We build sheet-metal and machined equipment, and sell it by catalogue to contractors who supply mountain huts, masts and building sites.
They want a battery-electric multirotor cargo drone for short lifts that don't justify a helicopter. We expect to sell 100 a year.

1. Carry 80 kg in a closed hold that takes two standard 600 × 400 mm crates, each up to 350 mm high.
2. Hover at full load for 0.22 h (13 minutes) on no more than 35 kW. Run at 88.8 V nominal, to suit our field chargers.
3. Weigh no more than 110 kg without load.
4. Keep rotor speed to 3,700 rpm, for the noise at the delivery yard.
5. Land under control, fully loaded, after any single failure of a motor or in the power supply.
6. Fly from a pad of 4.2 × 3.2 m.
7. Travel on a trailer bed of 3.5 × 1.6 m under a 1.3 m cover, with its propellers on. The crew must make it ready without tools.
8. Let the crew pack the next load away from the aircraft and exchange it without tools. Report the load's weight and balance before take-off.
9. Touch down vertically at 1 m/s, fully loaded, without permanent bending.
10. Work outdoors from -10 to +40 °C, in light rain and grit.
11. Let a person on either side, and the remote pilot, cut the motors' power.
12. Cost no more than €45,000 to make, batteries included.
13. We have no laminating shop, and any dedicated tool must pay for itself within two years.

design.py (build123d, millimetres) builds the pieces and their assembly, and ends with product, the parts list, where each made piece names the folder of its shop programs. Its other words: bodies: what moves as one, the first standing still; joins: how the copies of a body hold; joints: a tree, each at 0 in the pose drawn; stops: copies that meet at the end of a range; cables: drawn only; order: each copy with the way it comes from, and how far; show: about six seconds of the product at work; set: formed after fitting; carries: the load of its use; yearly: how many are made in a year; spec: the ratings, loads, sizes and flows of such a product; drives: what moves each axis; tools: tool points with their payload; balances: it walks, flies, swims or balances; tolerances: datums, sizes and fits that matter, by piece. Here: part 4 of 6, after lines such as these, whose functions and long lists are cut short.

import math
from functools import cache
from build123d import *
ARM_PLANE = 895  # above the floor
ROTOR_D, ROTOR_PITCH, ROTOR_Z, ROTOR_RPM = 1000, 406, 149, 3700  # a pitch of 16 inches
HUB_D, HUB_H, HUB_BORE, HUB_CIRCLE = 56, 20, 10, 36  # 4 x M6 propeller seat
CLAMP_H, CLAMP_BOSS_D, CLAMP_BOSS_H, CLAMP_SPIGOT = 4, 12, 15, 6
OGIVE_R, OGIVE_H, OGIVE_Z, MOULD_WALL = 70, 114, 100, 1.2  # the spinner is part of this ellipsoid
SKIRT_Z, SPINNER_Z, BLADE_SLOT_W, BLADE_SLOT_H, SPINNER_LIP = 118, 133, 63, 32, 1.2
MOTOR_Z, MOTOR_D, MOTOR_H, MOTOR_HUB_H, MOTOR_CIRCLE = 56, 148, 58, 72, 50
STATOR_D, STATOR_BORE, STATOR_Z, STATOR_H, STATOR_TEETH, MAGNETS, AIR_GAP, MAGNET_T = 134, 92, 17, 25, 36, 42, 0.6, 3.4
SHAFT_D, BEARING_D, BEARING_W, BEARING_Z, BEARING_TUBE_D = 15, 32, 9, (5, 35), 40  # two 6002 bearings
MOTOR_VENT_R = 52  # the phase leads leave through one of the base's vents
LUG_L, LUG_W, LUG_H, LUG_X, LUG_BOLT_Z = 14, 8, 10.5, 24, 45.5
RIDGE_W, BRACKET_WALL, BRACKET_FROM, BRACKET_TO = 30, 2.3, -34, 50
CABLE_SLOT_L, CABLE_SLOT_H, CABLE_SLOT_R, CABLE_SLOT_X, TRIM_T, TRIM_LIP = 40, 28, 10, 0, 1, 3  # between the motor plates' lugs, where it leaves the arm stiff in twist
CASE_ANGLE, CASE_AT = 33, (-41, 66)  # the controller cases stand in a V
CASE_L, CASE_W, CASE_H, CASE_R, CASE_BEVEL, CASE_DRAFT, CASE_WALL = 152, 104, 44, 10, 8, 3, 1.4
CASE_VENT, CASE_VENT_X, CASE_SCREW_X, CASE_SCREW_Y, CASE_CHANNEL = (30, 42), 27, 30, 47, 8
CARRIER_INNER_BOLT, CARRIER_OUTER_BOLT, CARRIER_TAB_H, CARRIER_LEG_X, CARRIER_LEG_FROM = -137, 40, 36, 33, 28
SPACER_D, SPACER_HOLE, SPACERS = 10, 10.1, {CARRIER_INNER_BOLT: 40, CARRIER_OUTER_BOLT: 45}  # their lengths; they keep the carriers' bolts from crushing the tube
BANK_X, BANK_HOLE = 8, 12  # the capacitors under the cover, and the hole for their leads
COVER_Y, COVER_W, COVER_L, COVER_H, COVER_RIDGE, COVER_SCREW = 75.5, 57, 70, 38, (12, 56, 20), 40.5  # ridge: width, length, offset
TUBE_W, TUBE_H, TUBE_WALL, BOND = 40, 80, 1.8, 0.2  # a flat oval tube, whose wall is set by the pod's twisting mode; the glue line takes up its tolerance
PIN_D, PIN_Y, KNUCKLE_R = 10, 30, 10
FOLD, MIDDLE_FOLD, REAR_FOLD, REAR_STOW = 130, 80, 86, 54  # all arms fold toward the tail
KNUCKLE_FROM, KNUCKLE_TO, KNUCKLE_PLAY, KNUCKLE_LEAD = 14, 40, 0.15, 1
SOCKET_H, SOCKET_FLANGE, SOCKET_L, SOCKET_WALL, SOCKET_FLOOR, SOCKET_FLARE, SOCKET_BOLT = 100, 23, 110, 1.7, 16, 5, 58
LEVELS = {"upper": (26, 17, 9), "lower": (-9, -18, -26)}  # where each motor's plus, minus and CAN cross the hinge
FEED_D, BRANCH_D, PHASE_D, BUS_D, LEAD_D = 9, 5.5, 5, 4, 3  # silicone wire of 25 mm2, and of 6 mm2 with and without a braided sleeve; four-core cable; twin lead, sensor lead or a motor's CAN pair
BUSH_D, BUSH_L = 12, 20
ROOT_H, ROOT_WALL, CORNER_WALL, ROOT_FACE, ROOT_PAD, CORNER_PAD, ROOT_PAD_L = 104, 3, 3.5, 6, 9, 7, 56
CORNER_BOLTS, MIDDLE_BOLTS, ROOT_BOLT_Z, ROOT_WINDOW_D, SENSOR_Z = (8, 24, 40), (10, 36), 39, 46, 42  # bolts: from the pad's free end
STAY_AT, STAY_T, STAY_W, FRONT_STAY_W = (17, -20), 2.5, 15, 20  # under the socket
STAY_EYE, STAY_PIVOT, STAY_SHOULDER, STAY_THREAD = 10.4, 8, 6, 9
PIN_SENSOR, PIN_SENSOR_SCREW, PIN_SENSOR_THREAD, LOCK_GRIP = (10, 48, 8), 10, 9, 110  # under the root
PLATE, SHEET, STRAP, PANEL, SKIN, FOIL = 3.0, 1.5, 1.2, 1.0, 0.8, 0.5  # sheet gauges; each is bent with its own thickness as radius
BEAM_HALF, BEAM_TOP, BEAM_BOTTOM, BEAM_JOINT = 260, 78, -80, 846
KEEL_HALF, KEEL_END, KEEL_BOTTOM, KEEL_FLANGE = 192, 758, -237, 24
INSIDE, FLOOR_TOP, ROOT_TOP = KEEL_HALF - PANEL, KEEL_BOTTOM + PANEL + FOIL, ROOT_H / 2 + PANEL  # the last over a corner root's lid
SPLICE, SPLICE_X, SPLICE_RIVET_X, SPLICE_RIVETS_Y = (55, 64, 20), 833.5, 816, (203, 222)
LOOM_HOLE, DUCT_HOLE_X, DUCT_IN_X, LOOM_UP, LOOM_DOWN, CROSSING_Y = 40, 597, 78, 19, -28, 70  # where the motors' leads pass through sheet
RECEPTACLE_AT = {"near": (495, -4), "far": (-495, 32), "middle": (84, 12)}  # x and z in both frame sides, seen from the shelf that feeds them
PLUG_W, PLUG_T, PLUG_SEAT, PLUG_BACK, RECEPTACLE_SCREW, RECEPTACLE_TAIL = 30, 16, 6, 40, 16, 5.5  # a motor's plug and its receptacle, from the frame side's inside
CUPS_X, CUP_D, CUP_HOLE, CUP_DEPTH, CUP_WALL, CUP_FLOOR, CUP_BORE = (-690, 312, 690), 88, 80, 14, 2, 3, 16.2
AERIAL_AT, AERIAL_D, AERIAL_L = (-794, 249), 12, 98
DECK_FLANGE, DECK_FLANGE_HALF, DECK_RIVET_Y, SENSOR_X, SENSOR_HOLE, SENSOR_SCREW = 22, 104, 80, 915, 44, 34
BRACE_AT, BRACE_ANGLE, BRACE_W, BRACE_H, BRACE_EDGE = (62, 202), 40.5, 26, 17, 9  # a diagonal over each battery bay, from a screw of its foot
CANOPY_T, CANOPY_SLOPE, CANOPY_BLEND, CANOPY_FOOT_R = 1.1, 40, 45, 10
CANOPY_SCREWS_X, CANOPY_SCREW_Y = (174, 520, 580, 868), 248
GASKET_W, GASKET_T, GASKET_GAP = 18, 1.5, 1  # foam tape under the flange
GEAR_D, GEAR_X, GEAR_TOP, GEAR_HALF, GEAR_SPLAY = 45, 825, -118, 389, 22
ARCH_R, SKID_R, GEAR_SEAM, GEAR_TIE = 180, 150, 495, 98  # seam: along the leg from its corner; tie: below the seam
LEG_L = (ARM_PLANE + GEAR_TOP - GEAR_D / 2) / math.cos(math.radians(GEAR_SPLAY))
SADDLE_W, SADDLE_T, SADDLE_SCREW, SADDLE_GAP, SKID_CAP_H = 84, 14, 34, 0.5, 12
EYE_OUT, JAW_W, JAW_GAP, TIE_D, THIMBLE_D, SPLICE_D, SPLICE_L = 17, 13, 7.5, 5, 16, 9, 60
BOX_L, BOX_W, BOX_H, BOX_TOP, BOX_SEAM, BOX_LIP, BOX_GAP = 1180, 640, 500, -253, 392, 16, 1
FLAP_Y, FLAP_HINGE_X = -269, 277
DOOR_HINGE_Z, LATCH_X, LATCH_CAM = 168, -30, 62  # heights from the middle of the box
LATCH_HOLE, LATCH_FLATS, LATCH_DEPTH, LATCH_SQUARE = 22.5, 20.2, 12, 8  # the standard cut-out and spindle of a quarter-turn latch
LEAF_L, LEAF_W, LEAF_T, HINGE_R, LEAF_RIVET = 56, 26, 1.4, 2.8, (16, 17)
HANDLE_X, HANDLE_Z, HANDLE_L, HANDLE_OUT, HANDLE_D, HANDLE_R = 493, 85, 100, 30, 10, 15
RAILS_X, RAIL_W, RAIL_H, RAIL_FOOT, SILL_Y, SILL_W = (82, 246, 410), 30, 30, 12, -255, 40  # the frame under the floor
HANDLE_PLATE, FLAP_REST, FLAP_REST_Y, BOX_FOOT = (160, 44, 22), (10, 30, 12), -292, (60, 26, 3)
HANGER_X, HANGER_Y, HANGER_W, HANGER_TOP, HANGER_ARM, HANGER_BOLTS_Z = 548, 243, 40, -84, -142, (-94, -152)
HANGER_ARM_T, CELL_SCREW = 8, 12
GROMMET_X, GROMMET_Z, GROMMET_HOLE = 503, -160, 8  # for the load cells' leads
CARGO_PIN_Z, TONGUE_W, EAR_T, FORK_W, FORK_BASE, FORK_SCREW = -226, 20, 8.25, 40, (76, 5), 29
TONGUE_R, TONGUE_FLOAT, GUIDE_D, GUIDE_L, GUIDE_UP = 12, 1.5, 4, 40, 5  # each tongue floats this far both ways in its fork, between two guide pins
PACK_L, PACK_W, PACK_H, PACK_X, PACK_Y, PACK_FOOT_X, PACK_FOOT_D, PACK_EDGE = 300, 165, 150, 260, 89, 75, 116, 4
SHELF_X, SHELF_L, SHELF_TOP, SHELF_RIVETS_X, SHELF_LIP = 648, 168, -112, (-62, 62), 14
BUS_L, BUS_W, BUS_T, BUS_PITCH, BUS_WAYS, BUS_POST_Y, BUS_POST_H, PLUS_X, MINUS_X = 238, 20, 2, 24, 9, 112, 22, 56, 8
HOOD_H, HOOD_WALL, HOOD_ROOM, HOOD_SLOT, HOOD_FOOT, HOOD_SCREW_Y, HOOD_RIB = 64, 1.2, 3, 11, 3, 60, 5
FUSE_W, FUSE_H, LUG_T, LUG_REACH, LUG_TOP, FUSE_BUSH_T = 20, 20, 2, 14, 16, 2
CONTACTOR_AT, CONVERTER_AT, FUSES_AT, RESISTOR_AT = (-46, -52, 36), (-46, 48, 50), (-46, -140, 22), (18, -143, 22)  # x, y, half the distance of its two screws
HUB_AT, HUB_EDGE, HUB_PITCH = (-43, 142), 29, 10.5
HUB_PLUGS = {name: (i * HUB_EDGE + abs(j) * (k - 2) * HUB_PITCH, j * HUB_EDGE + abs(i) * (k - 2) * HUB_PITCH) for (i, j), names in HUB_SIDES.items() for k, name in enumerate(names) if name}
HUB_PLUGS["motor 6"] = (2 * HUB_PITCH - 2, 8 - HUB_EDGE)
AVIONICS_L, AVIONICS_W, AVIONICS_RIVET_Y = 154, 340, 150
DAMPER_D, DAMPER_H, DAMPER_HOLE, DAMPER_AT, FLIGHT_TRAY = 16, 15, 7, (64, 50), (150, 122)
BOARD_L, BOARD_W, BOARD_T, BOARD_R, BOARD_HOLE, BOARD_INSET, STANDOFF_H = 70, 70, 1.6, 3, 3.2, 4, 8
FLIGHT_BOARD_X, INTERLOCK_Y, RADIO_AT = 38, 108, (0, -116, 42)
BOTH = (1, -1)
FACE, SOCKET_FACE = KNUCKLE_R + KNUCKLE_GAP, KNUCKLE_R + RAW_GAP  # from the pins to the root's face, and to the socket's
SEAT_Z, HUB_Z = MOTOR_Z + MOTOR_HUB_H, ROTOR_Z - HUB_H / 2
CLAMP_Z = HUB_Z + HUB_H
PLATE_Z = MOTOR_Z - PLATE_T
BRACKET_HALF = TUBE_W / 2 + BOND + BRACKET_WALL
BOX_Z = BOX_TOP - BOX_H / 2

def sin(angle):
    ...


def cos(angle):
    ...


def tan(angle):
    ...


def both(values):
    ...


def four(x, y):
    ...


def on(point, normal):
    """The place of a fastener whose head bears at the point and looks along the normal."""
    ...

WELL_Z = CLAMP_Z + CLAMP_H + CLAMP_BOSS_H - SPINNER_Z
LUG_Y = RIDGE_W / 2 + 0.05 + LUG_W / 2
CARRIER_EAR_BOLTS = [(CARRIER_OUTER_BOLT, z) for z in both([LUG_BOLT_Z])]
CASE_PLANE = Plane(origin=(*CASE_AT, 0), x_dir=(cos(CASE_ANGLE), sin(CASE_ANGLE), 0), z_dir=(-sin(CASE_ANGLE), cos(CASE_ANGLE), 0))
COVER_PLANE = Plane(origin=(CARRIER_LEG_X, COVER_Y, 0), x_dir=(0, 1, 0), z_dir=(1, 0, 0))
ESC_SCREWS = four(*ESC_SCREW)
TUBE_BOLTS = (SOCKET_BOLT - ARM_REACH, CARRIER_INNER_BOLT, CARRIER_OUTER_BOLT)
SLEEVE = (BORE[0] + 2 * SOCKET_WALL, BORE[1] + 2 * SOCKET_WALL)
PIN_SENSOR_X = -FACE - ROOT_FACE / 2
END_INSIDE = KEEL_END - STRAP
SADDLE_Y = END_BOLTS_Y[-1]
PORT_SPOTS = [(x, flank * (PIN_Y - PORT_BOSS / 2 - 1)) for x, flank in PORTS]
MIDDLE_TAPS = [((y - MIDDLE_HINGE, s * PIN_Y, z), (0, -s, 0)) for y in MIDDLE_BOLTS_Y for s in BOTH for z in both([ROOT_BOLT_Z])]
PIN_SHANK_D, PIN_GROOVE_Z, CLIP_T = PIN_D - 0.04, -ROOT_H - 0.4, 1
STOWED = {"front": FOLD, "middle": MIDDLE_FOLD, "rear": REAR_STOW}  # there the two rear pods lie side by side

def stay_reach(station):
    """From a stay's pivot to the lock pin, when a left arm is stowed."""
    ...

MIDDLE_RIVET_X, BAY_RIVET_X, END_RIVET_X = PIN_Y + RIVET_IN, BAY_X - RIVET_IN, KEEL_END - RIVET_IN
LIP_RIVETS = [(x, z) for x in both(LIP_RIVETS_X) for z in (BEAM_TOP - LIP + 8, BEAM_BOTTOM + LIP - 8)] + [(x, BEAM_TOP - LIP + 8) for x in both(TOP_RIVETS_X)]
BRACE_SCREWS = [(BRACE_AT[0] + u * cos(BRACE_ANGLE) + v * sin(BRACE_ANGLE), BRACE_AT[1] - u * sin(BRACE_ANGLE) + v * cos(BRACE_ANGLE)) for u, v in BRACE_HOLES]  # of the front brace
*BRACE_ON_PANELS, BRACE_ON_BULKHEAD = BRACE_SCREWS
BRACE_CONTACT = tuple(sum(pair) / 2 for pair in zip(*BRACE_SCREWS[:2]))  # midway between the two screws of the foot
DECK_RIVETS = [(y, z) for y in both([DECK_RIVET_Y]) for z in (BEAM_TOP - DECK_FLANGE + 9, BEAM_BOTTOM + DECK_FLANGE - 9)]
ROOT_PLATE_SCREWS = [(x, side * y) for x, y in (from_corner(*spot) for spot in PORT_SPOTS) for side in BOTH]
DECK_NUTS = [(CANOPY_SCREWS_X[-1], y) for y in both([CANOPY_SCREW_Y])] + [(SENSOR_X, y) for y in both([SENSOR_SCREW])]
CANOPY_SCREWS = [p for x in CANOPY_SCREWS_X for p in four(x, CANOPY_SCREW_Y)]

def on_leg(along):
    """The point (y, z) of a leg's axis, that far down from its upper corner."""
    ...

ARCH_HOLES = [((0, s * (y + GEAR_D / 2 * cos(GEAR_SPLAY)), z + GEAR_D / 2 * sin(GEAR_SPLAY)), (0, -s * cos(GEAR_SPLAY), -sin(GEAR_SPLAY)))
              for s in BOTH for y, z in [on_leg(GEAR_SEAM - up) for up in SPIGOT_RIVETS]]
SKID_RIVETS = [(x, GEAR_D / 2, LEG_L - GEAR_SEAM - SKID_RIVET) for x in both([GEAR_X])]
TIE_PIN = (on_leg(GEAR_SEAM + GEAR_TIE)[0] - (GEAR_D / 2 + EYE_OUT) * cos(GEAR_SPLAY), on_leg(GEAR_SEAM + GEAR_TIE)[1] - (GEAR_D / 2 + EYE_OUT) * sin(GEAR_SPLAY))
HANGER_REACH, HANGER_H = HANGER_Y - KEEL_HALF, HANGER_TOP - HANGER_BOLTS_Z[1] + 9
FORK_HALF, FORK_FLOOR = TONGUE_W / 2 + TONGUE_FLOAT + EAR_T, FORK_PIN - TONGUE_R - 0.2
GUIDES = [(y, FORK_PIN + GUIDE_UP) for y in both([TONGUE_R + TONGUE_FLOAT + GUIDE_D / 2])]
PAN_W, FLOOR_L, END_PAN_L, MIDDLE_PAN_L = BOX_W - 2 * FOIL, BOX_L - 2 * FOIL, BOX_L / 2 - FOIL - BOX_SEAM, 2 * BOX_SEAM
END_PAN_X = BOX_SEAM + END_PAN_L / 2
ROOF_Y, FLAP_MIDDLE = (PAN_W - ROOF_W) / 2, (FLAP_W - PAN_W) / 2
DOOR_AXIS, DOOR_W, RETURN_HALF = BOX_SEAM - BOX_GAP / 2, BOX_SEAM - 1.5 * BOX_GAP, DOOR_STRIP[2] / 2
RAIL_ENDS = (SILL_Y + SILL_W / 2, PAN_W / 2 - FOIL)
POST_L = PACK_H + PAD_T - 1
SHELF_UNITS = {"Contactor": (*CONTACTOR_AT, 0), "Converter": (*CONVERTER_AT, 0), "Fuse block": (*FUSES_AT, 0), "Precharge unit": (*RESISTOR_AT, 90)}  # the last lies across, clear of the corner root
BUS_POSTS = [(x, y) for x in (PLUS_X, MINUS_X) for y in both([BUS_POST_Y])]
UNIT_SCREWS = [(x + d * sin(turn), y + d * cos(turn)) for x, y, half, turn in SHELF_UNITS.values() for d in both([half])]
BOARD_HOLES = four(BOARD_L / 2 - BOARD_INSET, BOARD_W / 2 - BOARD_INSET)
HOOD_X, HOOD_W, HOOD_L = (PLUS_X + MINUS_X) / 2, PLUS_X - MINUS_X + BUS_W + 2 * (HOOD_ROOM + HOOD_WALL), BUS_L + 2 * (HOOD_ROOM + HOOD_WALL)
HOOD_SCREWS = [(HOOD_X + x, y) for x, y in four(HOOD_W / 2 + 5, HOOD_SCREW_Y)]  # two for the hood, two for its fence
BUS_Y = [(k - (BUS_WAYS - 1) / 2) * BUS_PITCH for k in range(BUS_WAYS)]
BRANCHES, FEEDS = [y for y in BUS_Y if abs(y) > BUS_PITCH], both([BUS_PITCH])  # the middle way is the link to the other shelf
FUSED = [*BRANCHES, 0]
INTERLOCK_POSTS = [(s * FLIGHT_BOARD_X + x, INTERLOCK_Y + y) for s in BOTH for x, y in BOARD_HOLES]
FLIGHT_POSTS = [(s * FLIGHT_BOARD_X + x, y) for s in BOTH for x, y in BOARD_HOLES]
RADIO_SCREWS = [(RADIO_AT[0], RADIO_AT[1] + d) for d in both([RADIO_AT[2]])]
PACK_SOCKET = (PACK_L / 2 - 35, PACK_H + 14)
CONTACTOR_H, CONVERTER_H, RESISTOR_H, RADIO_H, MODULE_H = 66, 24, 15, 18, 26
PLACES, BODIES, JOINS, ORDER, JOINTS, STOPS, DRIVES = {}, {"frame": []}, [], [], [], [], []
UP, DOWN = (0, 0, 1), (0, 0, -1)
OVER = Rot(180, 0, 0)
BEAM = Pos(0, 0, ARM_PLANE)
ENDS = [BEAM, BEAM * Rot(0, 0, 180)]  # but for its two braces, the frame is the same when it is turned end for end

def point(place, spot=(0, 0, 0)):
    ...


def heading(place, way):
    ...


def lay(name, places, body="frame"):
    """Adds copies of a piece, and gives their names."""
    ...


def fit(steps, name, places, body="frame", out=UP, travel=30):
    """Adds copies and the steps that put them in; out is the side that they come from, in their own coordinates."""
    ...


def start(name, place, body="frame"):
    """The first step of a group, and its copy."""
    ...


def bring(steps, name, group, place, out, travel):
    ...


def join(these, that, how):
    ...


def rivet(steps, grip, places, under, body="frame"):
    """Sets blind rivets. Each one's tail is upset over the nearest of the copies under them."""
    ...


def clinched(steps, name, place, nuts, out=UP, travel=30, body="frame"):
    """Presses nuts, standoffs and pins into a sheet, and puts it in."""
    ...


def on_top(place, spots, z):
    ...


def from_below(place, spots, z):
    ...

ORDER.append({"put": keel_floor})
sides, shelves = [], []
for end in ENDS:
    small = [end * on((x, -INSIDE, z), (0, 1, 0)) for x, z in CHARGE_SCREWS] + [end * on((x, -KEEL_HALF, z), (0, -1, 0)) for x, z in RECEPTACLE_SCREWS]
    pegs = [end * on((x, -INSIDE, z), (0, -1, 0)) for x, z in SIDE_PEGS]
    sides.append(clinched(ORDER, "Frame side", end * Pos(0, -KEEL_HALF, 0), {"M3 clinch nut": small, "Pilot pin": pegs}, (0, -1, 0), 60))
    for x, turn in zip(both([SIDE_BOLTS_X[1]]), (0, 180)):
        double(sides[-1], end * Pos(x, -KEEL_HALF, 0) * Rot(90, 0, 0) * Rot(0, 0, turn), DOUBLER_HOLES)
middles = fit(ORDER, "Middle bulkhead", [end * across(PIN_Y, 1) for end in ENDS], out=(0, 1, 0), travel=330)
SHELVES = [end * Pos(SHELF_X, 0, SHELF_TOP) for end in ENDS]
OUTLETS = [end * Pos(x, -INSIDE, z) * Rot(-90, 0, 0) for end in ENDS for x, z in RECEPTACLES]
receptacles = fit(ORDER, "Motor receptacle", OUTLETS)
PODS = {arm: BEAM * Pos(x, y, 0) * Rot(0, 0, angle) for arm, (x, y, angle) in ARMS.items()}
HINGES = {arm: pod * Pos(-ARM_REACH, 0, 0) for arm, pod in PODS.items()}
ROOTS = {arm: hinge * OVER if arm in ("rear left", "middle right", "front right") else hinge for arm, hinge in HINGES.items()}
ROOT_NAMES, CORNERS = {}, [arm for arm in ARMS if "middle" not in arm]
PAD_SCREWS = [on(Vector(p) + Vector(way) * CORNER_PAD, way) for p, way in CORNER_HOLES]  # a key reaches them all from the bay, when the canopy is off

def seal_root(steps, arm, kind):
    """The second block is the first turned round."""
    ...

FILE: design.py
for arm in CORNERS:
    root = ROOTS[arm]
    group, ROOT_NAMES[arm] = start("Corner root", root)
    seal_root(group, arm, "corner")
    for z, out in ((ROOT_H / 2, UP), (-ROOT_TOP, DOWN)):
        join(fit(group, "Root lid", [root * Pos(0, 0, z)], out=out), ROOT_NAMES[arm], "glue")
    fit(group, "Short M6 screw, thread lock", from_below(BEAM, [point(root, (*spot, 0))[:2] for spot in PORT_SPOTS], -ROOT_TOP))
    bring(ORDER, f"{arm} root", group, BEAM, UP, 150)
    fit(ORDER, "Pad screw, thread lock", [ROOTS[arm] * screw for screw in PAD_SCREWS[:-2]])
SADDLES = [end * Pos(GEAR_X, y, GEAR_TOP) * Rot(90, 0, 0) for end in ENDS for y in both([SADDLE_Y])]
saddles = fit(ORDER, "Skid saddle", SADDLES, out=(0, -1, 0), travel=220)
fit(ORDER, "Saddle screw, thread lock", [ROOTS[arm] * screw for arm in CORNERS for screw in PAD_SCREWS[-2:]], travel=35)
fit(ORDER, "Root plate", [end * Pos(0, 0, ROOT_TOP + SHEET) * OVER for end in ENDS], out=DOWN, travel=60)
fit(ORDER, "Short M6 screw, thread lock", [p for end in ENDS for p in on_top(end, ROOT_PLATE_SCREWS, ROOT_TOP + SHEET)])
for k, place in enumerate(end * Pos(x, KEEL_HALF, HANGER_TOP) for end in ENDS for x in both([HANGER_X])):
    group, _ = start("Cargo hanger", place)
    fit(group, "Load cell", [place * Pos(0, HANGER_REACH, HANGER_ARM - HANGER_TOP)], out=DOWN, travel=50)
    fit(group, "Long M6 screw, thread lock", on_top(place, [(x, HANGER_REACH) for x in both([CELL_SCREW])], HANGER_ARM + HANGER_ARM_T - HANGER_TOP))
    bring(ORDER, f"hanger {k + 1}", group, place, (0, 1, 0), 80)
for end in ENDS:
    for way in BOTH:
        screws = lay("Short M6 screw, thread lock", [end * on((way * HANGER_X, SHEET - INSIDE, z), (0, 1, 0)) for z in HANGER_BOLTS_Z])
        ORDER.append({"put": screws, "path": [heading(end, (0, 30, 0)), heading(end, (-way * 40, 0, 0)), [0, 0, 260]]})
for end, sheet in zip(ENDS, sides):
    join(fit(ORDER, "Grommet", [end * on((x, -KEEL_HALF, GROMMET_Z), (0, -1, 0)) for x in both([GROMMET_X])]), sheet, "snap")

# ---- Side panels, and the middle roots that pass through them
for k, end in enumerate(ENDS):
    group, panel = start("Side panel", end)
    nuts = [(x, -CANOPY_SCREW_Y) for x in both(CANOPY_SCREWS_X[:-1])] + [(u, -abs(y)) for x, y in BRACE_ON_PANELS if y * BOTH[k] < 0 for u in both([x])]
    join(fit(group, "Short M4 clinch nut", from_below(end, nuts, BEAM_TOP - SKIN), travel=20), panel, "press")
    if k:  # the left panel, which bears the feet of both braces
        join(fit(group, "Brace contact", from_below(end, [(x, -BRACE_CONTACT[1]) for x in both([BRACE_CONTACT[0]])], BEAM_TOP - SKIN), travel=20), panel, "glue")
    cups = [end * Pos(x, -BEAM_HALF, 0) * Rot(90, 0, 0) for x in CUPS_X]
    join(fit(group, "Recess cup", cups), panel, "glue")
    for name, cup in zip(("Power button", "Stop button", "Position lamp"), cups):
        fit(group, name, [cup * Pos(0, 0, -CUP_DEPTH)], travel=60)
    fit(group, "Panel nut", [cup * Pos(0, 0, -CUP_DEPTH - CUP_FLOOR) * OVER for cup in cups], travel=70)
    fit(group, "Aerial", from_below(end, [(AERIAL_AT[0], -AERIAL_AT[1])], BEAM_BOTTOM))
    fit(group, "M6 lock nut", on_top(end, [(AERIAL_AT[0], -AERIAL_AT[1])], BEAM_BOTTOM + SKIN), travel=20)
    bring(ORDER, f"side panel {k + 1}", group, end, (0, -1, 0), 200)
    rivet(ORDER, PANEL + SKIN, [end * on((x, -INSIDE, z), (0, 1, 0)) for x, z in LIP_RIVETS], [panel])
for arm in ("middle left", "middle right"):
    group, ROOT_NAMES[arm] = start("Middle root", ROOTS[arm])
    seal_root(group, arm, "middle")
    bring(ORDER, f"{arm} root", group, ROOTS[arm], (1, 0, 0), 170)
    fit(ORDER, "Root screw, thread lock", [ROOTS[arm] * on(Vector(p) - Vector(way) * SHEET, -Vector(way)) for p, way in MIDDLE_TAPS], travel=100)
fit(ORDER, "Arm sensor", [root * on((SOCKET_FACE - 2, 0, SENSOR_Z), (-1, 0, 0)) for root in ROOTS.values()], out=DOWN, travel=40)
fit(ORDER, "Sensor nut", [root * on((-FACE, 0, SENSOR_Z), (1, 0, 0)) for root in ROOTS.values()])

for arm, hinge in HINGES.items():  # each looks at the tip of its lock pin
    seat = hinge * Pos(PIN_SENSOR_X, 0, -ROOT_H / 2 - PIN_SENSOR[2] / 2)
    fit(ORDER, "Pin sensor", [seat if "left" in arm else seat * OVER], out=DOWN if "left" in arm else UP)
    fit(ORDER, "Sensor screw, nylon patch", from_below(seat, [(0, y) for y in both([PIN_SENSOR_SCREW])], -PIN_SENSOR[2] / 2))

# ---- Nose and tail, before the cross tubes cover their lower rivets
for end, wall_name, module in zip(ENDS, ("Nose wall", "Tail wall"), ("Camera", "Height radar")):
    group, wall = start(wall_name, end)
    lid, top_deck = start("End deck", end * Pos(0, 0, BEAM_TOP) * OVER)
    join(fit(lid, "Short M4 clinch nut", from_below(end, DECK_NUTS, BEAM_TOP - SKIN)), top_deck, "press")
    bring(group, f"top of {wall_name.lower()}", lid, end, UP, 40)
    low_deck, = fit(group, "End floor", [end * Pos(0, 0, BEAM_BOTTOM + SKIN - FOIL)], out=DOWN, travel=40)
    join([top_deck, low_deck], wall, "weld")  # by laser, all round
    splices = []
    for deck, z, turns in ((low_deck, BEAM_BOTTOM + SKIN, (Pos(), Rot(0, 0, 180))), (top_deck, BEAM_TOP - SKIN, (Rot(0, 180, 0), OVER))):
        pair = lay("End splice", [end * Pos(SPLICE_X, side * (BEAM_HALF - SKIN), z) * turn for side, turn in zip(BOTH, turns)])
        group.append({"put": pair, "from": heading(end, (-1, 0, 0)), "travel": 30})
        join(pair, deck, "weld")
        splices += pair
    group.append({"put": lay(module, [end * Pos(SENSOR_X, 0, BEAM_BOTTOM + SKIN)]), "path": [[0, 0, 50], heading(end, (-220, 0, 0))]})
    fit(group, "M4 screw, nylon patch", from_below(end, DECK_NUTS[2:], BEAM_BOTTOM + SKIN - FOIL))
    fit(group, "Satellite antenna", [end * Pos(SENSOR_X, 0, BEAM_TOP)])
    fit(group, "M4 screw, nylon patch", on_top(end, DECK_NUTS[2:], BEAM_TOP + 3))
    bring(ORDER, wall_name.lower(), group, end, (1, 0, 0), 200)
    for deck, t, up in ((top_deck, SKIN, 1), (low_deck, FOIL, -1)):
        rivet(ORDER, STRAP + t, [end * on((END_INSIDE, y, z), (-1, 0, 0)) for y, z in DECK_RIVETS if z * up > 0], [deck])
    spots = [(SPLICE_RIVET_X, y) for y in both(SPLICE_RIVETS_Y)]
    rivet(ORDER, SKIN + PANEL, on_top(end, spots, BEAM_TOP) + from_below(end, spots, BEAM_BOTTOM), splices)


# ---- Landing gear
def leg(x, side, along):
    """A place on a leg's axis: z runs up the leg, y looks outward."""
    y, z = on_leg(along)
    return BEAM * Location(Plane(origin=(x, side * y, z), x_dir=(side, 0, 0), z_dir=(0, -side * sin(GEAR_SPLAY), cos(GEAR_SPLAY))))


spigots = []
for k, x in enumerate(both([GEAR_X])):
    group, arch = start("Cross tube", BEAM * Pos(x, 0, 0))
    pair = fit(group, "Leg spigot", [leg(x, s, GEAR_SEAM) for s in BOTH], out=DOWN, travel=100)
    join(pair, arch, "glue")
    spigots += pair
    rivet(group, 2.8, [BEAM * Pos(x, 0, 0) * on(p, -Vector(way)) for p, way in ARCH_HOLES], pair)
    bring(ORDER, f"cross tube {k + 1}", group, BEAM, DOWN, 170)
    mine = [(name, place) for name, place in zip(saddles, SADDLES) if place.position.X * x > 0]
    caps = fit(ORDER, "Skid cap", [place for _, place in mine], out=(0, -1, 0), travel=50)
    fit(ORDER, "Clamp screw, thread lock", [place * on((d, -SKID_CAP_H, 0), (0, -1, 0)) for _, place in mine for d in both([SADDLE_SCREW])], travel=40)
    join([name for name, _ in mine] + caps, arch, "clamp")
SKIDS = [leg(0, s, LEG_L) for s in BOTH]
fit(ORDER, "Skid", SKIDS, out=DOWN, travel=140)
EYES = [leg(x, s, GEAR_SEAM + GEAR_TIE) for x in both([GEAR_X]) for s in BOTH]
fit(ORDER, "Jaw bolt", [eye * Pos(0, -GEAR_D / 2, 0) * Rot(90, 0, 0) for eye in EYES], travel=70)
fit(ORDER, "M6 lock nut", [eye * Pos(0, GEAR_D / 2, 0) * Rot(-90, 0, 0) for eye in EYES])
rivet(ORDER, 2.8, [skid * on(spot, (0, 1, 0)) for skid in SKIDS for spot in SKID_RIVETS], spigots)
for x in both([GEAR_X]):  # a strap draws the legs together until both screws go in
    fit(ORDER, "Tie strop", [BEAM * Pos(x, 0, TIE_PIN[1])], out=DOWN, travel=250)
    jaws = [BEAM * Pos(x, y, TIE_PIN[1]) for y in both([TIE_PIN[0]])]
    fit(ORDER, "Tie screw", [jaw * on((JAW_W / 2, 0, 0), (1, 0, 0)) for jaw in jaws])
    fit(ORDER, "M5 lock nut", [jaw * on((-JAW_W / 2, 0, 0), (-1, 0, 0)) for jaw in jaws])

# ---- Power distribution
BUS_TOP = BUS_POST_H + BUS_T
HUBS = [shelf * Pos(*HUB_AT, STANDOFF_H - PANEL) for shelf in SHELVES]
for shelf, hub in zip(SHELVES, HUBS):
    fit(ORDER, "Bus post", on_top(shelf, BUS_POSTS, 0), travel=200)
    for x in (PLUS_X, MINUS_X):
        place = shelf * Pos(x, 0, BUS_POST_H)
        group, bar = start("Bus bar", place)
        join(fit(group, "M6 clinch nut", from_below(place, [(0, y) for y in BUS_Y], 0), travel=20), bar, "press")
        if x == PLUS_X:
            fit(group, "Fuse cradle", [place * Pos(0, 0, BUS_T)], out=(0, 1, 0), travel=BUS_L)
        bring(ORDER, bar.lower(), group, place, UP, 200)
    fit(ORDER, "M4 screw, nylon patch", on_top(shelf, BUS_POSTS, BUS_TOP))
    plus = {y: shelf * Pos(PLUS_X, y, BUS_TOP) * Rot(0, 0, 180) for y in BUS_Y}
    for fuse, lug, ways in (("Branch fuse", "Fuse lug", BRANCHES), ("Link fuse", "Link lug", [0])):
        fit(ORDER, fuse, [plus[y] for y in ways], travel=200)
        fit(ORDER, lug, [plus[y] * Pos(0, 0, FUSE_H) for y in ways], travel=200)
    fit(ORDER, "Fuse bush", [plus[y] * Pos(0, 0, FUSE_H + LUG_T) for y in FUSED], travel=200)
    fit(ORDER, "Fuse screw, nylon patch", [plus[y] * Pos(0, 0, FUSE_H + LUG_T + FUSE_BUSH_T) for y in FUSED], travel=200)
    fit(ORDER, "Branch lug", on_top(shelf, [(MINUS_X, y) for y in BRANCHES], BUS_TOP), travel=200)
    fit(ORDER, "Feed lug", on_top(shelf, [(MINUS_X, y) for y in (*FEEDS, 0)], BUS_TOP) + [plus[y] for y in FEEDS], travel=200)
    fit(ORDER, "Terminal screw, nylon patch", on_top(shelf, [(MINUS_X, y) for y in BUS_Y] + [(PLUS_X, y) for y in FEEDS], BUS_TOP + LUG_T), travel=200)
    for name, (x, y, _, turn) in SHELF_UNITS.items():
        fit(ORDER, name, [shelf * Pos(x, y, 0) * Rot(0, 0, turn)], travel=200)
    for name in ("Bus fence", "Bus hood"):
        fit(ORDER, name, [shelf * Pos(HOOD_X, 0, 0)], travel=200)
    fit(ORDER, "M4 screw, nylon patch", on_top(shelf, UNIT_SCREWS + HOOD_SCREWS, HOOD_FOOT))
    fit(ORDER, "Signal hub", [hub], travel=200)
    fit(ORDER, "M3 screw, nylon patch", on_top(hub, BOARD_HOLES, BOARD_T))

# ---- Avionics
DECK = BEAM * Pos(0, 0, BEAM_TOP)
TRAY = DECK * Pos(0, 0, SHEET + DAMPER_H)
INTERLOCKS = [DECK * Pos(side * FLIGHT_BOARD_X, INTERLOCK_Y, STANDOFF_H) * Rot(0, 0, turn) for side, turn in zip(BOTH, (0, 180))]
FLIGHT = [TRAY * Rot(0, 0, turn) * Pos(FLIGHT_BOARD_X, 0, STANDOFF_H) for turn in (0, 180)]
deck = clinched(ORDER, "Avionics deck", DECK, {"Standoff": on_top(DECK, INTERLOCK_POSTS, 0), "M4 clinch nut": from_below(DECK, RADIO_SCREWS, 0)})
rivet(ORDER, 2 * SHEET, on_top(DECK, four(MIDDLE_RIVET_X, AVIONICS_RIVET_Y), SHEET), middles)
dampers = fit(ORDER, "Damper", on_top(DECK, four(*DAMPER_AT), SHEET))
join(dampers, deck, "snap")
join(dampers, clinched(ORDER, "Flight tray", TRAY, {"Standoff": on_top(TRAY, FLIGHT_POSTS, 0)}), "snap")
fit(ORDER, "Flight board", FLIGHT)
fit(ORDER, "Interlock board", INTERLOCKS)
fit(ORDER, "M3 screw, nylon patch", [p for board in FLIGHT + INTERLOCKS for p in on_top(board, BOARD_HOLES, BOARD_T)])
fit(ORDER, "Radio", [DECK * Pos(*RADIO_AT[:2], SHEET)], travel=40)
fit(ORDER, "M4 screw, nylon patch", on_top(DECK, RADIO_SCREWS, SHEET + 3))

# ---- Arms
CLOCKWISE_ABOVE = ("middle left", "rear left", "middle right", "front right")  # the lower rotor of a pair turns the other way; so half the propellers are of the other hand
# The knuckles stop a front arm, and the root's ear a middle one. A rear arm could turn as far as a front one, but meets its neighbour first; its range ends there
FOLDS = {"front": FOLD, "middle": MIDDLE_FOLD, "rear": REAR_FOLD}  # rear arms first
SWINGS = {station: round((fold - math.degrees(math.atan2(stay_reach(station).Y, stay_reach(station).X)) + 90) % 360 - 90, 1) for station, fold in STOWED.items()}  # of the stays, to their pins
STAY_RANGES = {"front": [-92, 232.5], "middle": [-64, SWINGS["middle"]], "rear": [-94.5, SWINGS["rear"]]}  # until a stay meets the hinge pin, the side panel or the pin sensor
PIN_DRAW, PIN_PARKED = 125, 108  # parked, a lock pin stands in the root's top knuckle
for arm, pod in PODS.items():
    body, hinge, side = f"{arm} arm", HINGES[arm], 1 if "left" in arm else -1
    socket_place = hinge if side > 0 else hinge * OVER
    steps, tube = start("Arm tube", pod, body)
    group, socket = start("Arm socket", socket_place, body)
    for z in BOTH:
        join(fit(group, "Hinge bush", [socket_place * Pos(0, PIN_Y, z * (KNUCKLE_TO - KNUCKLE_PLAY - BUSH_L / 2))], body, out=(0, 0, z), travel=40), socket, "press")
    bring(steps, f"{arm} socket", group, pod, (-1, 0, 0), 100)
    bracket, = fit(steps, "Pod bracket", [pod], body, out=(1, 0, 0), travel=110)
    join([socket, bracket], tube, "glue")
    join(fit(steps, "Pod cap", [pod * Location(Plane.YZ.offset(BRACKET_TO))], body), tube, "glue")
    halves = {"upper": pod, "lower": pod * OVER}
    join(fit(steps, "Edge trim", [half * Pos(CABLE_SLOT_X, BRACKET_HALF, 0) * Rot(-90, 0, 0) for half in halves.values()], body), bracket, "glue")
    for level, half in halves.items():
        rotor, motor = f"{arm} {level} rotor", half * Pos(0, 0, MOTOR_Z)
        clockwise = (arm in CLOCKWISE_ABOVE) == (level == "upper")
        spun = motor * Rot(0, 0, 90 if level == "upper" else 0)
        group, _ = start("Motor plate", half * Pos(0, 0, PLATE_Z), body)
        fixed = lay("Motor base", [motor], body) + lay("Motor stator", [motor], body) + lay("Motor bearing", on_top(motor, [(0, 0)], BEARING_Z[0]) + on_top(motor, [(0, 0)], BEARING_Z[1]), body)
        turning = lay("Motor bell", [spun], rotor) + lay("Motor magnets", [spun], rotor)
        group.append({"put": fixed + turning, "from": heading(half, UP), "travel": 30})
        fit(group, "Motor screw, thread lock", [half * Rot(0, 0, a) * Pos(MOTOR_CIRCLE / 2, 0, PLATE_Z) * OVER for a in range(0, 360, 90)], body)
        bring(steps, f"{arm} {level} motor", group, half, UP, 30)
        fit(steps, "Plate bolt, thread lock", [half * on((x, LUG_Y + LUG_W / 2, LUG_BOLT_Z), (0, 1, 0)) for x in both([LUG_X])], body, travel=60)
        JOINTS.append({"name": rotor, "type": "hinge", "on": body, "moves": rotor, "at": point(motor), "axis": list(DOWN if clockwise else UP)})
        DRIVES.append({"joint": rotor, "by": [fixed[1], turning[0]], "rated": 12, "peak": 20, "speed": ROTOR_RPM * 6, "brake": False})
    for name, x in zip(("Tube spacer", "Bracket spacer"), SPACERS):
        fit(steps, name, [pod * on((x, 0, 0), (0, 1, 0))], body, travel=60)
    carriers = []
    for level, half in halves.items():
        case, cover = half * CASE_PLANE.location, half * COVER_PLANE.location
        group, carrier = start("Controller carrier", half, body)
        nuts = from_below(case, four(CASE_SCREW_X, CASE_SCREW_Y), -STRAP) + from_below(cover, [(0, y) for y in both([COVER_SCREW])], -STRAP)
        join(fit(group, "M3 clinch nut", nuts, body, travel=10), carrier, "press")
        join(fit(group, "Pod grommet", [cover * Pos(-COVER_W / 4, 0, 0)], body, travel=10), carrier, "snap")
        group.append({"put": [n for part in ("tray", "board", "heat sink") for n in lay("Controller " + part, [case], body)], "from": heading(case, UP), "travel": 30})
        fit(group, "Controller screw, nylon patch", from_below(case, ESC_SCREWS, -STRAP), body, travel=10)
        fit(group, "Controller case", [case], body, travel=50)
        fit(group, "M3 screw, nylon patch", on_top(case, four(CASE_SCREW_X, CASE_SCREW_Y), CASE_WALL), body, travel=60)
        carriers.append(carrier)
        bring(steps, f"{arm} {level} controller", group, half, (0, 1, 0), 80)
    grips = list(zip(TUBE_BOLTS, (SLEEVE[0] / 2, TUBE_W / 2 + STRAP, BRACKET_HALF + STRAP)))
    for name, (x, y) in zip(("Arm bolt", "Short arm bolt", "Arm bolt"), grips):
        fit(steps, name, [pod * on((x, y, 0), (0, 1, 0))], body, travel=180)
    fit(steps, "M5 lock nut", [pod * on((x, -y, 0), (0, -1, 0)) for x, y in grips], body, travel=130)
    for name, way, travel in (("Carrier bolt", 1, 180), ("M3 lock nut", -1, 130)):
        fit(steps, name, [pod * on((x, way * (RIDGE_W / 2 + STRAP), z), (0, way, 0)) for x, z in CARRIER_EAR_BOLTS], body, travel=travel)
    for carrier, half in zip(carriers, halves.values()):
        cover = half * COVER_PLANE.location
        join(fit(steps, "Capacitor bank", [cover * Pos(BANK_X, 0, 0)], body), carrier, "glue")
        fit(steps, "Capacitor cover", [cover], body, travel=40)
        fit(steps, "M3 screw, nylon patch", on_top(cover, [(0, y) for y in both([COVER_SCREW])], MOULD_WALL), body, travel=50)
    bring(ORDER, body, steps, pod, (1, 0, 0), 60)
    pin_place, lock_place = hinge * Pos(0, side * PIN_Y, ROOT_H / 2), hinge * Pos(0, -side * PIN_Y, ROOT_H / 2)
    fit(ORDER, "Hinge pin", [pin_place], travel=PIN_DRAW)
    fit(ORDER, "Pin clip", [pin_place * Pos(0, 0, PIN_GROOVE_Z - CLIP_T) * Rot(0, 0, 180)], out=(-1, 0, 0), travel=20)
    lock, = fit(ORDER, "Arm lock pin", [lock_place], f"{arm} lock pin", travel=PIN_DRAW)
    JOINTS.append({"name": f"{arm} lock", "type": "slide", "on": "frame", "moves": f"{arm} lock pin", "at": point(lock_place), "axis": list(UP), "range": [0, PIN_DRAW], "comes_out": True})
    # Before an arm folds, the arms behind it are folded, their pins drawn, and their upper propellers laid along them.
    stations = list(FOLDS)
    station = arm.split()[0]
    behind = [f"{other} {arm.split()[1]}" for other in stations[stations.index(station):]][::-1]
    after = {joint: value for other in behind for joint, value in ((f"{other} lock", PIN_PARKED), (f"{other} upper rotor", 90), (f"{other} fold", STOWED[other.split()[0]])) if joint != f"{arm} fold"}
    JOINTS.append({"name": f"{arm} fold", "type": "hinge", "on": "frame", "moves": body, "at": point(pin_place, (0, 0, -ROOT_H / 2)), "axis": [0, 0, side],
                   "range": [0, FOLDS[station]], "after": after, "holds_by": [lock, socket]})
    if station == "middle":
        STOPS.append({"joint": f"{arm} fold", "at": MIDDLE_FOLD, "between": [socket, ROOT_NAMES[arm]]})
    pivot = hinge * Pos(STAY_AT[0], side * STAY_AT[1], -SOCKET_H / 2) * OVER
    washer, = fit(ORDER, "Stay washer", [pivot], body)
    link, = fit(ORDER, f"{station.capitalize()} stay", [pivot * Pos(0, 0, STAY_SHOULDER - STAY_T)], f"{arm} stay")
    fit(ORDER, "Stay screw, thread lock", [pivot], body)
    JOINTS.append({"name": f"{arm} stay", "type": "hinge", "on": body, "moves": f"{arm} stay", "at": point(pivot), "axis": [0, 0, -side], "range": STAY_RANGES[station],
                   "after": {**after, f"{arm} fold": STOWED[station]}, "holds_by": [washer, link]})

for name, outlet, receptacle in zip(lay("Motor plug", OUTLETS), OUTLETS, receptacles):  # down into the bay, and home
    ORDER.append({"put": [name], "path": [heading(outlet, (0, 0, 20)), [math.copysign(20, outlet.position.X), 0, 0], [0, 0, 160]]})
    join([name], receptacle, "snap")

# ---- Propellers and spinners go on after the drives are tested
for arm, pod in PODS.items():
    for level, half in (("upper", pod * Rot(0, 0, 90)), ("lower", pod * OVER)):
        rotor = f"{arm} {level} rotor"
        seat, = fit(ORDER, "Propeller seat", [half * Pos(0, 0, SEAT_Z)], rotor)
        join(fit(ORDER, "Spinner plate", [half * Pos(0, 0, SPINNER_Z)], rotor, travel=40), seat, "glue")
        name = "Propeller CW" if (arm in CLOCKWISE_ABOVE) == (level == "upper") else "Propeller CCW"
        fit(ORDER, name, [half * Pos(0, 0, ROTOR_Z) * (OVER if level == "lower" else Pos())], rotor, out=DOWN if level == "lower" else UP)
        fit(ORDER, "Propeller clamp", [half * Pos(0, 0, CLAMP_Z)], rotor)
        fit(ORDER, "Propeller screw, thread lock", [half * Rot(0, 0, a) * Pos(HUB_CIRCLE / 2, 0, CLAMP_Z + CLAMP_H) for a in range(45, 360, 90)], rotor, travel=70)
        fit(ORDER, "Spinner", [half * Pos(0, 0, SPINNER_Z)], rotor, travel=60)
        fit(ORDER, "M4 screw, nylon patch", [half * Pos(0, 0, SPINNER_Z + WELL_Z + MOULD_WALL)], rotor, travel=60)

# ---- Batteries, braces and canopy
BAYS = [end * Pos(PACK_X, 0, FLOOR_TOP + PANEL) for end in ENDS]
for k, bay in enumerate(BAYS):
    fit(ORDER, "Battery post", [bay], travel=330)
    fit(ORDER, "Short M6 screw, thread lock", [bay * Pos(0, 0, -PANEL - FOIL) * OVER])
    fit(ORDER, "Battery pack", on_top(bay, [(0, y) for y in both([PACK_Y])], 0), travel=360)
    group, bar = start("Battery bar", bay * Pos(0, 0, POST_L))
    join(fit(group, "Battery pad", [bay * Pos(0, 0, POST_L)], out=DOWN), bar, "glue")
    bring(ORDER, f"battery bar {k + 1}", group, bay, UP, 200)
    fit(ORDER, "Thumb screw", [bay * Pos(0, 0, POST_L + SHEET)])
# The braces meet on the left side panel, where their sideways forces cancel. They lie under the leads, and come off before the packs are lifted out.
for name, way, turn in zip(("Front brace", "Rear brace"), BOTH, (-BRACE_ANGLE, 180 + BRACE_ANGLE)):
    fit(ORDER, name, [DECK * Pos(way * BRACE_AT[0], BRACE_AT[1], PANEL) * Rot(0, 0, turn) * OVER], out=DOWN)
    fit(ORDER, "M4 screw, nylon patch", on_top(DECK, [(way * x, y) for x, y in BRACE_SCREWS], PANEL))
LID = DECK * Pos(0, 0, GASKET_GAP)
group, canopy = start("Canopy", LID)
join(fit(group, "Canopy gasket", [LID], out=DOWN), canopy, "glue")
bring(ORDER, "canopy", group, LID, UP, 80)
fit(ORDER, "Canopy screw, nylon patch", on_top(LID, CANOPY_SCREWS, CANOPY_T))

# ---- The cargo box
BOX = BEAM * Pos(0, 0, BOX_Z)
BOX_ENDS = [BOX, BOX * Rot(0, 0, 180)]
DOOR_OPEN, FLAP_OPEN, CARGO_DRAW, CARGO_PARKED, BOX_DROP = 154, 170, 65, 40.5, 120
KEEPER_Z = BOX_H / 2 - RAIL_H
steps, floor = start("Box floor", BOX * Pos(0, 0, FOIL - KEEPER_Z) * OVER, "box")
rails = fit(steps, "Floor rail", [BOX * Pos(x, sum(RAIL_ENDS) / 2, -BOX_H / 2) * Rot(0, 0, 90) for x in both(RAILS_X[:-1])], "box", out=DOWN)
sill, = fit(steps, "Door sill", [BOX * Pos(0, SILL_Y, -BOX_H / 2)], "box", out=DOWN)
cross_rails = fit(steps, "Cross rail", [BOX * Pos(x, 0, -BOX_H / 2) * Rot(0, 0, 90) for x in both(RAILS_X[-1:])], "box", out=DOWN)
join(rails + cross_rails, sill, "weld")  # all of the box's seams by laser
join([*rails, sill, *cross_rails, *fit(steps, "Latch keeper", [BOX * Pos(LATCH_X, -BOX_W / 2, -KEEPER_Z) * Rot(0, 180, 0)], "box")], floor, "weld")
FORK_SCREWS = [(HANGER_X + x, y) for x, y in four(FORK_SCREW, HANGER_Y)]
walls, roof_ends, rests = [], [], []
for k, end in enumerate(BOX_ENDS):
    group, wall = start("Box end", end, "box")
    corners = [end * turn * Pos(FLOOR_L / 2, -PAN_W / 2, z) for turn, z in ((Pos(), HANDLE_Z), (OVER, -HANDLE_Z))]
    join(fit(group, "Handle plate", corners, "box", out=(0, 1, 0)), wall, "weld")
    bring(steps, f"box end {k + 1}", group, end, (1, 0, 0), 220)
    group, roof_end = start("Box end pan", end * Pos(END_PAN_X, 0, BOX_H / 2) * OVER, "box")
    beam = clinched(group, "Box beam", end * Pos(HANGER_X, 0, BOX_H / 2 - FOIL) * OVER, {"M6 clinch nut": from_below(end, FORK_SCREWS, BOX_H / 2 - FOIL - SHEET)}, body="box")
    rests += fit(group, "Flap rest", [end * Pos(BOX_SEAM, BOTH[k] * FLAP_REST_Y, BOX_H / 2 - FOIL)], "box", out=(-1, 0, 0))
    join([beam, rests[k]], roof_end, "weld")
    bring(steps, f"box roof end {k + 1}", group, end, UP, 40)
    join([floor, roof_end], wall, "weld")
    walls.append(wall)
    roof_ends.append(roof_end)
roof, = fit(steps, "Box roof", [BOX * Pos(0, ROOF_Y, BOX_H / 2) * OVER], "box", out=DOWN, travel=40)
join(roof_ends, roof, "weld")
back, = fit(steps, "Box back", [BOX * Pos(0, BOX_W / 2, 0) * Rot(90, 0, 0)], "box", out=DOWN)
join([floor, roof, *walls], back, "weld")
for rail, x in zip(cross_rails, both(RAILS_X[-1:])):
    join(fit(steps, "Box foot", on_top(BOX, [(x, y) for y in both([SILL_Y])], -BOX_H / 2), "box", out=DOWN), rail, "glue")
for end in BOX_ENDS:
    for place in on_top(end, [(HANGER_X, y) for y in both([HANGER_Y])], BOX_H / 2):
        group, fork = start("Box fork", place, "box")
        join(fit(group, "Guide pin", [place * on((-GUIDE_L / 2, y, z), (1, 0, 0)) for y, z in GUIDES], "box", travel=50), fork, "press")
        bring(steps, fork.lower(), group, place, UP, 30)
    fit(steps, "Short M6 screw, thread lock", on_top(end, FORK_SCREWS, BOX_H / 2 + FORK_BASE[1]), "box", travel=60)
HANDLES = [end * Pos(x, -BOX_W / 2, HANDLE_Z) * Rot(90, 0, 0) for end in BOX_ENDS for x in both([HANDLE_X])]
fit(steps, "Box handle", HANDLES, "box")
fit(steps, "M5 screw, thread lock", [p for handle in HANDLES for p in from_below(handle, [(x, 0) for x in both([HANDLE_L / 2])], -FOIL - PLATE)], "box")

def hang(body, fixed, moving, hinges, opening, after):
    """Rivets two butt hinges to a sheet of the box and to a door or flap."""
    for place in hinges:
        steps.append({"put": lay("Fixed leaf", [place], "box") + lay("Moving leaf", [place], body), "from": heading(place, UP), "travel": 30})
        for side, sheet, owner in ((-1, fixed, "box"), (1, moving, body)):
            rivet(steps, LEAF_T + FOIL, on_top(place, [(side * LEAF_RIVET[0], y) for y in both([LEAF_RIVET[1]])], LEAF_T), [sheet], owner)
    JOINTS.append({"name": body, "type": "hinge", "on": "box", "moves": body, "at": point(hinges[0], (0, 0, HINGE_R + 0.1)), "axis": heading(hinges[0], (0, -1, 0)),
                   "range": [0, opening], "after": after, "holds_by": "hand"})


LATCHES = {latch: BOX * Location(Plane(origin=(LATCH_X, -BOX_W / 2, up * DOOR_HINGE_Z), x_dir=(0, 0, up), z_dir=(0, -1, 0))) for latch, up in zip(("upper latch", "lower latch"), BOTH)}
UNLATCHED = {latch: 90 for latch in LATCHES}
group, flap = start("Roof flap", BOX * Pos(0, FLAP_MIDDLE, BOX_H / 2) * OVER, "roof flap")
join(fit(group, "Latch keeper", [BOX * Pos(LATCH_X, -BOX_W / 2, KEEPER_Z)], "roof flap", out=DOWN), flap, "weld")
bring(steps, "roof flap", group, BOX, UP, 40)
hang("roof flap", roof, flap, [BOX * Pos(x, FLAP_Y, BOX_H / 2) * Rot(0, 0, -90) for x in both([FLAP_HINGE_X])], FLAP_OPEN, {**UNLATCHED, "latch door": 90, "plain door": 90})
STOPS.append({"joint": "roof flap", "at": 0, "between": [flap, rests[0]]})
for body, side, strip_x, after in (("latch door", -1, DOOR_W - 120, UNLATCHED), ("plain door", 1, DOOR_W + 11, {**UNLATCHED, "latch door": 90})):
    place = BOX * Location(Plane(origin=(side * (BOX_SEAM - BOX_GAP), -BOX_W / 2, 0), x_dir=(-side, 0, 0), z_dir=(0, 1, 0)))
    group, door = start(body.capitalize(), place, body)
    join(fit(group, "Door strip", [place * Pos(strip_x, 0, FOIL)], body), door, "weld")
    if side < 0:
        for (latch, seat), up in zip(LATCHES.items(), BOTH):
            unit = lay("Latch housing", [seat], body) + lay("Latch spindle", [seat], latch)
            group.append({"put": unit, "from": [0, -1, 0], "travel": 30})
            fit(group, "Latch nut", [seat * Pos(0, 0, -FOIL) * OVER], body)
            JOINTS.append({"name": latch, "type": "hinge", "on": body, "moves": latch, "at": point(seat), "axis": [0, -up, 0], "range": [0, 90], "holds_by": unit})
        bring(steps, body, group, BOX, (0, -1, 0), 40)
        for (latch, seat), up in zip(LATCHES.items(), BOTH):  # through the other door's opening
            way_in = [[0, 30, 0], [150, 0, -20 * up], [0, -80, 0]]
            steps.append({"put": lay("Latch cam", [seat], latch), "path": [[0, PLATE + 0.2, 0], [0, 0, -20 * up], *way_in]})
            steps.append({"put": lay("Cam screw, thread lock", [seat * Pos(0, 0, -LATCH_DEPTH - PLATE) * OVER], latch), "path": way_in})
    else:  # its strip is hooked behind the latch door first
        steps += [{"group": body, "steps": group}, {"put": ["@" + body], "turn": {"at": point(BOX, (0, -BOX_W / 2, 0)), "axis": list(DOWN), "angle": 10}, "path": [[20, -4, 0], [0, -40, 0]]}]
    hang(body, walls[BOTH.index(side)], door, [BOX * Location(Plane(origin=(side * DOOR_AXIS, -BOX_W / 2, z), x_dir=(-side, 0, 0), z_dir=(0, -1, 0))) for z in both([DOOR_HINGE_Z])], DOOR_OPEN, after)
bring(ORDER, "cargo box", steps, BOX, DOWN, 60)
CARGO_PINS = []
for k, (x, y) in enumerate(four(1, HANGER_Y)):
    place = BEAM * on((x * (HANGER_X + FORK_HALF), y, CARGO_PIN_Z), (x, 0, 0))
    CARGO_PINS += fit(ORDER, "Cargo pin", [place], f"cargo pin {k + 1}", travel=CARGO_DRAW)
    JOINTS.append({"name": f"cargo pin {k + 1}", "type": "slide", "on": "box", "moves": f"cargo pin {k + 1}", "at": point(place), "axis": [x, 0, 0], "range": [0, CARGO_DRAW], "comes_out": True})
# The box is no slide: a trolley takes its weight, the pins are drawn, and it is lowered and wheeled away
JOINTS.append({"name": "box release", "type": "slide", "on": "frame", "moves": "box", "at": point(BEAM, (0, 0, CARGO_PIN_Z)), "axis": list(DOWN), "range": [0, BOX_DROP], "comes_out": True,
               "after": {f"cargo pin {k + 1}": CARGO_PARKED for k in range(4)}, "holds_by": [CARGO_PINS[0], "Load cell-1"]})


# ======================================================================== Harness

CABLES = []  # signal plugs, small ring terminals and the ties that lace the runs together aren't drawn
RED, BLUE, SLEEVED, WHITE_WIRE = "red rubber", "blue rubber", "black rubber", "#8c8c8c rubber"


def run(place, *spots, body="frame"):
    return [(body, (place * Pos(*spot)).position) for spot in spots]


def cable(d, finish, corners):
    """Lays a cable through its corners, each bent to a little over three diameters."""
    ways = [(b[1] - a[1]).normalized() for a, b in zip(corners, corners[1:])]
    through = []
    for (body, spot), before, after in zip(corners, ways[:1] + ways, ways + ways[-1:]):
        reach = 3.1 * d * tan(before.get_angle(after) / 2)
        for at, way in [(spot - before * reach, before), (spot + after * reach, after)] if reach > 0.01 else [(spot, after)]:
            through.append([body, [round(v, 1) + 0.0 for v in at], [round(v, 3) + 0.0 for v in way]])
    CABLES.append({"d": d, "finish": finish, "through": through})


def drop(x, y, level, end):
    """Comes along at a level, and goes down to a lug or socket."""
    return [(x, y, level), (x, y, end)]


PLUG_H = 7


def hub_port(name, level):
    return drop(SHELF_X + HUB_AT[0] + HUB_PLUGS[name][0], HUB_AT[1] + HUB_PLUGS[name][1], level, SHELF_TOP - PANEL + STANDOFF_H + BOARD_T + PLUG_H)


def plus_lug(y, level, fuse=FUSE_H):
    return drop(SHELF_X + PLUS_X - LUG_REACH, y, level, SHELF_TOP + BUS_TOP + fuse + LUG_TOP)


def minus_lug(y, level):
    return drop(SHELF_X + MINUS_X + LUG_REACH, y, level, SHELF_TOP + BUS_TOP + LUG_TOP)


def at_port(x, z, out=4):
    """A point in front of a controller's leads, in its pod."""
    return tuple(CASE_PLANE.from_local_coords((x, -z, -out)))


# Six cables cross each hinge one above the other, so that all bend alike. A loop behind the root pays out the 70 mm that folding takes, and ends in each motor's plug; nothing slides in a grommet.
# From the receptacles on, the harness belongs to the frame, and is laid in before the side panels close the ducts. An arm comes off with its two pins and its two plugs.
ROWS, FLOOR_ROWS, PLUG_ROWS = [LOOM_DOWN + d for d in (8, 0, -7)], (-57, -66, -75), (9, 0, -8)  # plus, minus and CAN in a lower grommet, along the floor of a side duct, and in a plug
POD_LANES = [(40, 10, -8), (28, 0, 0), (17, -10, 7)]  # place on the controller, lane through the slot, lane in the tube
LOOP_IN, LOOP_X, LOOP_Y, SIGNAL_X, DUCT_Y = 270, (630, 545), (136, 80), 636, 209
MOTORS = {"near": (BRANCHES[5], "motor 6", "motor 5"), "far": (BRANCHES[4], "motor 3", "motor 4"), "middle": (BRANCHES[3], "motor 2", "motor 1")}  # the way on the bars, and the hub's socket for each side
DUCT_LANES = {"near": (9, 39, 39), "far": (0, 19, 28), "middle": (-9, 9, 9)}  # the column in the grommet, and the lane along the duct of each side


def arm_at(k, reach, side):
    """The arm that lies near, far or in the middle, on one side, as seen from the front (0) or the rear (1) shelf."""
    return f"{dict(zip(('near', 'far')[::BOTH[k]], ('front', 'rear'))).get(reach, reach)} {'left' if side == BOTH[k] else 'right'}"


def to_the_plug(reach, wire, level):
    """From behind a root on the +y side to the back of its plug; wire counts plus, minus, CAN."""
    (x, z), row = RECEPTACLE_AT[reach], ROWS[wire]
    z += PLUG_ROWS[wire]
    if reach == "middle":
        loop = [(0, 215 + 2 * wire, LEVELS[level][wire]), (8, 130, row - 60 - wire), (8, CROSSING_Y, row), (x, CROSSING_Y, row), (x, 112 + 5 * wire, z)]
    else:
        first, second = (math.copysign(u, x) for u in LOOP_X)
        loop = [(first, LOOP_Y[0], z), (second, LOOP_Y[0], z), (second, LOOP_Y[1], z), (x, LOOP_Y[1], z)]
    return [*loop, (x, INSIDE - PLUG_BACK, z)]


def to_the_shelf(reach, side, wire):
    """From a receptacle's tail along the duct, to the grommet of the shelf that feeds it."""
    (x, z), row, low, (column, *lanes) = RECEPTACLE_AT[reach], ROWS[wire], FLOOR_ROWS[wire], DUCT_LANES[reach]
    z, lane = z + PLUG_ROWS[wire], side * (DUCT_Y + lanes[side < 0])
    between = {"near": [], "far": [(-380, low), (400, low), (530, row)], "middle": [(240, row)]}[reach]
    return [(x, side * (INSIDE + RECEPTACLE_TAIL), z), *[(u, lane, w) for u, w in [(x, z), *between, (DUCT_HOLE_X + column, row)]]]


for k, end in enumerate(ENDS):
    for reach, side in [(reach, side) for reach in MOTORS for side in BOTH]:
        arm, level = arm_at(k, reach, side), "lower" if reach == "near" or (reach, side) == ("middle", 1) else "upper"
        body, hinge, pod, way = f"{arm} arm", HINGES[arm], PODS[arm], side * MOTORS[reach][0]
        half = pod * OVER if level == "lower" else pod
        for wire, (z, (socket, slot, lane), d, finish) in enumerate(zip(LEVELS[level], POD_LANES, (BRANCH_D, BRANCH_D, LEAD_D), (RED, SLEEVED, WHITE_WIRE))):
            corners = run(half, at_port(socket, 9), at_port(socket, 9, 4 + (slot - at_port(socket, 9)[0]) / sin(CASE_ANGLE)), (slot, lane, 9), (-170, lane, 9), body=body)
            corners += run(pod, (-300, -lane if level == "lower" else lane, z), (-420, 0, z), body=body) + run(hinge, (FACE, 0, z), body=body) + run(hinge, (-FACE, 0, z))
            corners += run(hinge, (-LOOP_IN, 0, z)) if reach != "middle" else []
            cable(d, finish, corners + run(end, *[(x, side * y, z) for x, y, z in to_the_plug(reach, wire, level)]))
            spots = to_the_shelf(reach, side, wire)
            x, _, z = spots[-1]
            if wire < 2:
                spots += [(x, way, z), *(plus_lug, minus_lug)[wire](way, z)]
            else:
                spots += [(x, side * 150, z)] + [(x - 4, -52, z)] * (side < 0) + hub_port(MOTORS[reach][1 + (side < 0)], z)
            cable(d, finish, run(end, *spots))
        for shift in (-6, 0, 6):  # the phases go up through a vent of the motor's base
            x, y = (shift - MOTOR_VENT_R - 2) * cos(45), (shift + MOTOR_VENT_R + 2) * sin(45)
            cable(PHASE_D, BLUE, run(half, at_port(CASE_PLANE.to_local_coords(Vector(x, y, 0)).X, 0), (x, y, 0), (x, y, MOTOR_Z + STATOR_Z - 5), body=body))
        hole = COVER_Y - COVER_W / 4
        for z, finish in ((2, RED), (-2, SLEEVED)):
            cable(LEAD_D, finish, run(half, at_port(44, z), at_port(44, z, 4 + (at_port(44, z)[1] - hole) / cos(CASE_ANGLE)), (CARRIER_LEG_X + 10.5, hole, z), (CARRIER_LEG_X + 10.5, COVER_Y + BANK_X - 9, z), body=body))
    # The two sensors of an arm lie in series, and share one lead to the hub.
    row, high = LOOM_DOWN - 10, LOOM_UP + 9
    ways = {("near", 1): hub_port("arm 3", 0), ("near", -1): [(SIGNAL_X + 3, -134, -70), (SIGNAL_X + 3, 110, -70), *hub_port("arm 1", -70)],
            ("middle", 1): [(14, CROSSING_Y + 9, row), (DUCT_IN_X - 6, CROSSING_Y + 9, row), (DUCT_IN_X - 6, DUCT_Y - 6, row), (520, DUCT_Y - 6, row), (550, DUCT_Y - 6, high),
                            (DUCT_HOLE_X, DUCT_Y - 6, high), (DUCT_HOLE_X, 155, high), *hub_port("arm 2", high)]}
    for (reach, side), way in ways.items():
        arm = arm_at(k, reach, side)
        root, lock = ROOTS[arm], -20 if "left" in arm else 20
        if reach == "near":
            behind = run(root, (-32, 0, SENSOR_Z), (-32, 12, 18), (-32, 12, 0), (-52, 0, 0), (-100, 0, 0), (-160, 8, 0), (-LOOP_IN + 20, 8, 0))
        else:
            behind = run(root, (-55, 0, SENSOR_Z), (-75, -14 * BOTH[k], SENSOR_Z)) + run(end, (16, 150, row))
        cable(LEAD_D, SLEEVED, run(root, (SOCKET_FACE - 32, 0, SENSOR_Z)) + behind + run(end, *way))
        x, z = PIN_SENSOR_X - PIN_SENSOR[0] / 2 + 0.3, point(root, (0, 0, SENSOR_Z))[2] - ARM_PLANE
        cable(LEAD_D, SLEEVED, run(HINGES[arm], (x, lock, -ROOT_H / 2), (x, lock, z), (x, lock / 5, z)))

PACK_FACE, PACK_PLUG_Z = PACK_X + PACK_SOCKET[0] + 13, FLOOR_TOP + PANEL + PACK_H + 7
STUD_X, STUD_Y, STUD_Z, COVER_Z = SHELF_X + CONTACTOR_AT[0], CONTACTOR_AT[1], SHELF_TOP + CONTACTOR_H - 6, SHELF_TOP + CONTACTOR_H + 2
FUSES_Z, PRECHARGE_X, BAR_Z = SHELF_TOP + CONVERTER_H, SHELF_X + RESISTOR_AT[0], SHELF_TOP + BUS_TOP + LUG_T + 3
UNIT_X, FEED_Z, TOP_Z, TOP_Y, OVER_Z = SHELF_X + CONVERTER_AT[0], -20, BEAM_TOP + 4, 194, BEAM_TOP + 50


def plug(board, spots, name, level=OVER_Z):
    """Leaves a board's upright socket."""
    spot = (board * Pos(*spots[name], BOARD_T + PLUG_H)).position
    return [("frame", spot), ("frame", Vector(spot.X, spot.Y, ARM_PLANE + level))]


def along_top(end, side, lane, x0, x1):
    """Under the canopy, on top of a side duct, which leaves the packs free to be lifted out."""
    y = side * (TOP_Y + 5 * lane)
    return run(end, (x0, side * 150, TOP_Z + 26), (x0, y, TOP_Z + 12), (x0 + 60, y, TOP_Z), (x1, y, TOP_Z))


def on_radio(x, y, level):
    return run(BEAM, *drop(x, RADIO_AT[1] + y, level, BEAM_TOP + SHEET + RADIO_H))
